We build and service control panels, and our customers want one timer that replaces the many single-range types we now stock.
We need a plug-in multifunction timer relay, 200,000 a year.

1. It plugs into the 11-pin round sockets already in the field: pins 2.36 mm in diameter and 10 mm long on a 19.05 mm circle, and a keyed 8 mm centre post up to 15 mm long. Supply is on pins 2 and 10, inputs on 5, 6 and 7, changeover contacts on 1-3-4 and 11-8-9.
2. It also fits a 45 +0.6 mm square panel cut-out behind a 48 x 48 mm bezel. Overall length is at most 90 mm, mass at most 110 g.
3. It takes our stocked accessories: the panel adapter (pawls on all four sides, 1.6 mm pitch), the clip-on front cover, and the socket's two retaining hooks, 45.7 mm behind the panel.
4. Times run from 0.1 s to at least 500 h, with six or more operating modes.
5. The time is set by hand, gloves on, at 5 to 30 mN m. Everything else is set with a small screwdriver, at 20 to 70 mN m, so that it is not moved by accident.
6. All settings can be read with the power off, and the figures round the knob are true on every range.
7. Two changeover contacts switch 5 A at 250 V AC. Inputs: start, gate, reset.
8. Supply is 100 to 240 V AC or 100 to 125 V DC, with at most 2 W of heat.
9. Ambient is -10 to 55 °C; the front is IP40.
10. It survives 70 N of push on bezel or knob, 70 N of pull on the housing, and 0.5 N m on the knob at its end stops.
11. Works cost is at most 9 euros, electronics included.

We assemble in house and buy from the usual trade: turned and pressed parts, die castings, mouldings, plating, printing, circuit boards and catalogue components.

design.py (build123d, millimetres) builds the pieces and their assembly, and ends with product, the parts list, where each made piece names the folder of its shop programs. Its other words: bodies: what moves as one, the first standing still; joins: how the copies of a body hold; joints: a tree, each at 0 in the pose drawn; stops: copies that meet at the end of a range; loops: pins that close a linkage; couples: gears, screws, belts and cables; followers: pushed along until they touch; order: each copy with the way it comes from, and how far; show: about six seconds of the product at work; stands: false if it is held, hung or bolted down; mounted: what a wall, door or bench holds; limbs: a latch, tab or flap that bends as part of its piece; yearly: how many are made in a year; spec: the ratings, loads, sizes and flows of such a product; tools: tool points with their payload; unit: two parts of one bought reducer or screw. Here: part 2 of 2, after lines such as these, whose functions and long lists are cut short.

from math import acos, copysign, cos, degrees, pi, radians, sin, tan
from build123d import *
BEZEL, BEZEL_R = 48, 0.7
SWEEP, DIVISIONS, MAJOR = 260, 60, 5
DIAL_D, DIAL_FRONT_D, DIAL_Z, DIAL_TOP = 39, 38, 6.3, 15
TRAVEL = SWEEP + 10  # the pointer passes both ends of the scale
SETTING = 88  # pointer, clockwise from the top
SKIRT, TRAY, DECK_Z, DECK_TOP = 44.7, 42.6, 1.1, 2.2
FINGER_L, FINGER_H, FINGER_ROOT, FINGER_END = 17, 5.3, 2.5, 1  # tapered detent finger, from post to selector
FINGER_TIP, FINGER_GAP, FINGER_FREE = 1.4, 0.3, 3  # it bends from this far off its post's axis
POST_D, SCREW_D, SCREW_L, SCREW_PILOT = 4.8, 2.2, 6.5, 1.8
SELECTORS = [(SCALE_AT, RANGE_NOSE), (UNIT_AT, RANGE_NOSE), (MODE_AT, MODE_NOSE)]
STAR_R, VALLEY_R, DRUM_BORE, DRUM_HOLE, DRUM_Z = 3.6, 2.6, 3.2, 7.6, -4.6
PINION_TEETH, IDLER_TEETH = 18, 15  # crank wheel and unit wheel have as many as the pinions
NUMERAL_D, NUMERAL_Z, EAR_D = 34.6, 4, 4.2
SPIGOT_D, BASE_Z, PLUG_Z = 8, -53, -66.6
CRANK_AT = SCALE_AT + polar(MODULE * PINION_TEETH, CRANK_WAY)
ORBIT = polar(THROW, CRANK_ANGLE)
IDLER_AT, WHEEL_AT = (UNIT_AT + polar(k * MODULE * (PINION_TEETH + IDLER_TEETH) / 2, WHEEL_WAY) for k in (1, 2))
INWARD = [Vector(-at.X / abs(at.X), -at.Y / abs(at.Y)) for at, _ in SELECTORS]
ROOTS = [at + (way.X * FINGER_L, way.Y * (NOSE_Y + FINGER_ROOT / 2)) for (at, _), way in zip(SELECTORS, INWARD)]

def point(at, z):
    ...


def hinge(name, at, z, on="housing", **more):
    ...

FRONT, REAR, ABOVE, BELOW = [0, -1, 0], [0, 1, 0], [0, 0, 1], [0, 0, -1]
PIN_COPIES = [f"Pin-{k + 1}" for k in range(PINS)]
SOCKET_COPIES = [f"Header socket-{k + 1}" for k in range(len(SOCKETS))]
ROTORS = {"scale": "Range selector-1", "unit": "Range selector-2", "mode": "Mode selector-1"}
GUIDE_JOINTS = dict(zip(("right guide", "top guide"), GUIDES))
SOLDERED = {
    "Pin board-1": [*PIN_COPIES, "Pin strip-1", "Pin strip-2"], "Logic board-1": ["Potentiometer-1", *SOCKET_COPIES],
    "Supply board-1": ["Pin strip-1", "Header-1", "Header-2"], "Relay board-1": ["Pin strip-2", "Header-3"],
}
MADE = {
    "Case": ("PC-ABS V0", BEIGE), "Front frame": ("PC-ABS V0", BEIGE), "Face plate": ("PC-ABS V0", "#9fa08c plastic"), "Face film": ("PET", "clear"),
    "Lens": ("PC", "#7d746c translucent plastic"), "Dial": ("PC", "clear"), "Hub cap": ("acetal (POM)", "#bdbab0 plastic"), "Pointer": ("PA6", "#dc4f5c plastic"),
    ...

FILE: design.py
STATES = {"Face plate": {"set": True}, "Range selector": {"set": True}, "Mode selector": {"set": True}, "Pin": {"set": True}, "Wiper": {"flexible": True}}
POT = "rotary potentiometer 9 mm, 10k linear, 300 degrees, 6 mm D shaft, 10 mNm friction"

product = {
    "name": "Plug-in multifunction timer relay",
    "yearly": 200000,
    "pieces": {
        **{name: {"folder": name.lower().replace(" ", "_"), "material": material, "finish": finish, **STATES.get(name, {})} for name, (material, finish) in MADE.items()},
        "Potentiometer": {"bought": POT, "finish": "zinc steel", "grams": 3},
        "Potentiometer shaft": {"bought": POT, "material": "PBT-GF30", "finish": "black plastic", "grams": 0.5},
        "Pin strip": {"bought": "angled pin header, 6 poles, pitch 5.08, 1 mm square pins, 7 A 250 V", "finish": "black plastic", "grams": 0.9},
        "Header": {"bought": "angled pin header, 3 poles, pitch 2, gold plated, 1 A", "finish": "black plastic", "grams": 0.1},
        "Header socket": {"bought": "socket strip, 3 poles, pitch 2, 4.3 high, gold plated, 1 A", "finish": "black plastic", "grams": 0.1},
        "Screw": {"bought": f"TAPPING {SCREW_D}x{SCREW_L}"},
    },
    "bodies": {
        "housing": ["Case-1"],
        "dial": ["Spindle-1", "Dial-1", "Hub cap-1", "Pointer-1", "Potentiometer shaft-1"],
        **{name: [rotor, f"Wiper-{k}"] for k, (name, rotor) in enumerate(ROTORS.items(), 1)},
        "idler": ["Idler-1"], "unit wheel": ["Unit wheel-1"], "crank": ["Crank wheel-1"], "numerals": ["Numeral plate-1"],
        **{name: [f"Guide crank-{k}"] for k, name in enumerate(GUIDE_JOINTS, 1)},
    },
    "joins": [
        ["Front frame-1", "Case-1", "snap"], ["Base-1", "Case-1", "snap"], ["Face plate-1", "Front frame-1", "stake"],
        ["Spindle-1", "Pointer-1", "press"], ["Spindle-1", "Dial-1", "press"], ["Hub cap-1", "Spindle-1", "snap"],
        ["Spindle-1", "Potentiometer shaft-1", "press"],  # on four crush ribs
        *[[rotor, f"Wiper-{k}", "stake"] for k, rotor in enumerate(ROTORS.values(), 1)],
        *[[copy, "Base-1", "stake"] for copy in PIN_COPIES],
        *[[copy, board, "solder"] for board, copies in SOLDERED.items() for copy in copies],
        ["Face film-1", "Face plate-1", "glue"], ["Top label-1", "Case-1", "glue"], ["Side label-1", "Case-1", "glue"],  # clear acrylic adhesive
    ],
    "joints": [
        hinge("dial", (0, 0), DECK_Z, range=[-TRAVEL / 2 - SETTING, TRAVEL / 2 - SETTING], holds_by=["Potentiometer-1", "Potentiometer shaft-1"]),
        *[hinge(name, at, DECK_TOP, holds_by=["Front frame-1", rotor]) for (name, rotor), (at, _) in zip(ROTORS.items(), SELECTORS)],
        hinge("idler", IDLER_AT, DECK_TOP), hinge("unit wheel", WHEEL_AT, DECK_TOP), hinge("crank", CRANK_AT, DECK_TOP),
        *[hinge(name, at, DECK_TOP) for name, at in GUIDE_JOINTS.items()],
        hinge("numerals", CRANK_AT + ORBIT, NUMERAL_Z, on="crank"),
    ],
    "stops": [{"joint": "dial", "at": end * TRAVEL / 2 - SETTING, "between": ["Spindle-1", "Front frame-1"]} for end in (-1, 1)],
    "couples": [
        {"follows": "idler", "drive": "unit", "ratio": -PINION_TEETH / IDLER_TEETH, "between": ["Idler-1", "Range selector-2"]},
        {"follows": "unit wheel", "drive": "idler", "ratio": -IDLER_TEETH / PINION_TEETH, "between": ["Unit wheel-1", "Idler-1"]},
        {"follows": "crank", "drive": "scale", "ratio": -1, "between": ["Crank wheel-1", "Range selector-1"]},
    ],
    "loops": [{"between": ["numerals", name], "at": point(at + ORBIT, NUMERAL_Z), "axis": [0, 1, 0]} for name, at in GUIDE_JOINTS.items()],
    "limbs": [
        {"name": f"{name} finger", "of": "Front frame-1", "at": point(root - (way.X * FINGER_FREE, 0), 0), "axis": [0, way.X * way.Y, 0], "range": [0, 5.5],
         "box": [list(map(end, root + (-way.X * FINGER_FREE, way.Y * 1.4, DECK_TOP), root + (-way.X * (FINGER_L + FINGER_TIP + 0.1), -way.Y * 2.4, DRUM_Z))) for end in (min, max)]}
        for name, root, way in zip(ROTORS, ROOTS, INWARD)
    ],
    "followers": [{"joint": f"{name} finger", "between": [f"{name} finger", rotor], "toward": -1} for name, rotor in ROTORS.items()],
    "order": [
        {"group": "pin board", "steps": [{"put": ["Pin board-1"]}, {"put": ["Pin strip-1", "Pin strip-2"], "from": FRONT, "travel": 6}]},
        {"group": "supply", "steps": [{"put": ["Supply board-1"]}, {"put": ["Header-1", "Header-2"], "from": BELOW, "travel": 20}]},
        {"group": "relay", "steps": [{"put": ["Relay board-1"]}, {"put": ["Header-3"], "from": ABOVE, "travel": 20}]},
        {"group": "plug", "steps": [
            {"put": ["Base-1"]},
            {"put": PIN_COPIES, "from": REAR, "travel": 25},
            {"put": ["@pin board"], "from": FRONT, "travel": 15},
            {"put": ["@relay"], "from": BELOW, "travel": 25},  # both are soldered on their outer faces
            {"put": ["@supply"], "from": ABOVE, "travel": 25}]},
        *[{"group": name, "steps": [{"put": [f"Wiper-{k}"]}, {"put": [rotor], "from": FRONT, "travel": 8}]} for k, (name, rotor) in enumerate(ROTORS.items(), 1)],
        {"group": "logic", "steps": [
            {"put": ["Logic board-1"]},
            {"put": SOCKET_COPIES, "from": REAR, "travel": 6},
            {"put": ["Potentiometer-1", "Potentiometer shaft-1"], "from": FRONT, "travel": 10}]},
        {"put": ["Front frame-1"]},
        {"put": ["Lens-1", "Lens-2", "Spindle-1", "Guide crank-1", "Guide crank-2"], "from": FRONT, "travel": 12},
        *[{"put": [f"@{name}"], "from": FRONT, "travel": 15} for name in ROTORS],
        {"put": ["Crank wheel-1", "Idler-1"], "from": FRONT, "travel": 10},
        {"put": ["Unit wheel-1"], "from": FRONT, "travel": 10},
        {"put": ["Numeral plate-1"], "from": FRONT, "travel": 12},
        {"put": ["Face plate-1"], "from": FRONT, "travel": 16},
        {"put": ["Face film-1"], "from": FRONT, "travel": 12},
        {"put": ["@logic"], "from": REAR, "travel": 22},
        {"put": ["Screw-1", "Screw-2"], "from": REAR, "travel": 12},
        {"put": ["Pointer-1"], "from": FRONT, "travel": 10},
        {"put": ["Dial-1"], "from": FRONT, "travel": 10},
        {"put": ["Hub cap-1"], "from": FRONT, "travel": 8},
        {"put": ["@plug"], "from": REAR, "travel": 8},
        {"put": ["Case-1"], "from": REAR, "travel": 75},
        {"put": ["Top label-1"], "from": ABOVE, "travel": 5},
        {"put": ["Side label-1"], "from": [1, 0, 0], "travel": 5},
    ],
    "show": [
        {"move": {"mode": 90}, "seconds": 0.8}, {"move": {"scale": 180}, "seconds": 1}, {"move": {"unit": 90}, "seconds": 0.7},
        {"move": {"dial": -SWEEP / 2 - SETTING}, "seconds": 1.5}, {"move": {"dial": 0}, "seconds": 1.2}, {"light": True, "seconds": 1.2},
    ],
    "stands": False,
    "mounted": ["Base-1"],  # a socket holds it by the pins
    "spec": {
        "size": [BEZEL, DIAL_TOP - PLUG_Z, BEZEL], "grams": 90, "ip": 40, "ambient": 55, "celsius": [-10, 55],
        "volts": 250, "amps": 5, "hz": 50, "ka": 1, "watts_lost": 1.5,  # the contacts' rating; the supply is 100 to 240 V AC or 100 to 125 V DC
        "loads": [{"on": "Case-1", "newtons": 80, "way": way} for way in (FRONT, REAR)] + [{"on": "Dial-1", "newtons": 80, "way": REAR}, {"joint": "dial", "newton_metres": 0.6}],
        "mates": [["Base-1", "relay 11 pin", point((0, 0), BASE_Z), FRONT], ["Case-1", "meter 48"]],
        "swap": {"pull": FRONT, "grip": "Case-1", "live": False, "tools": False},
    },
}
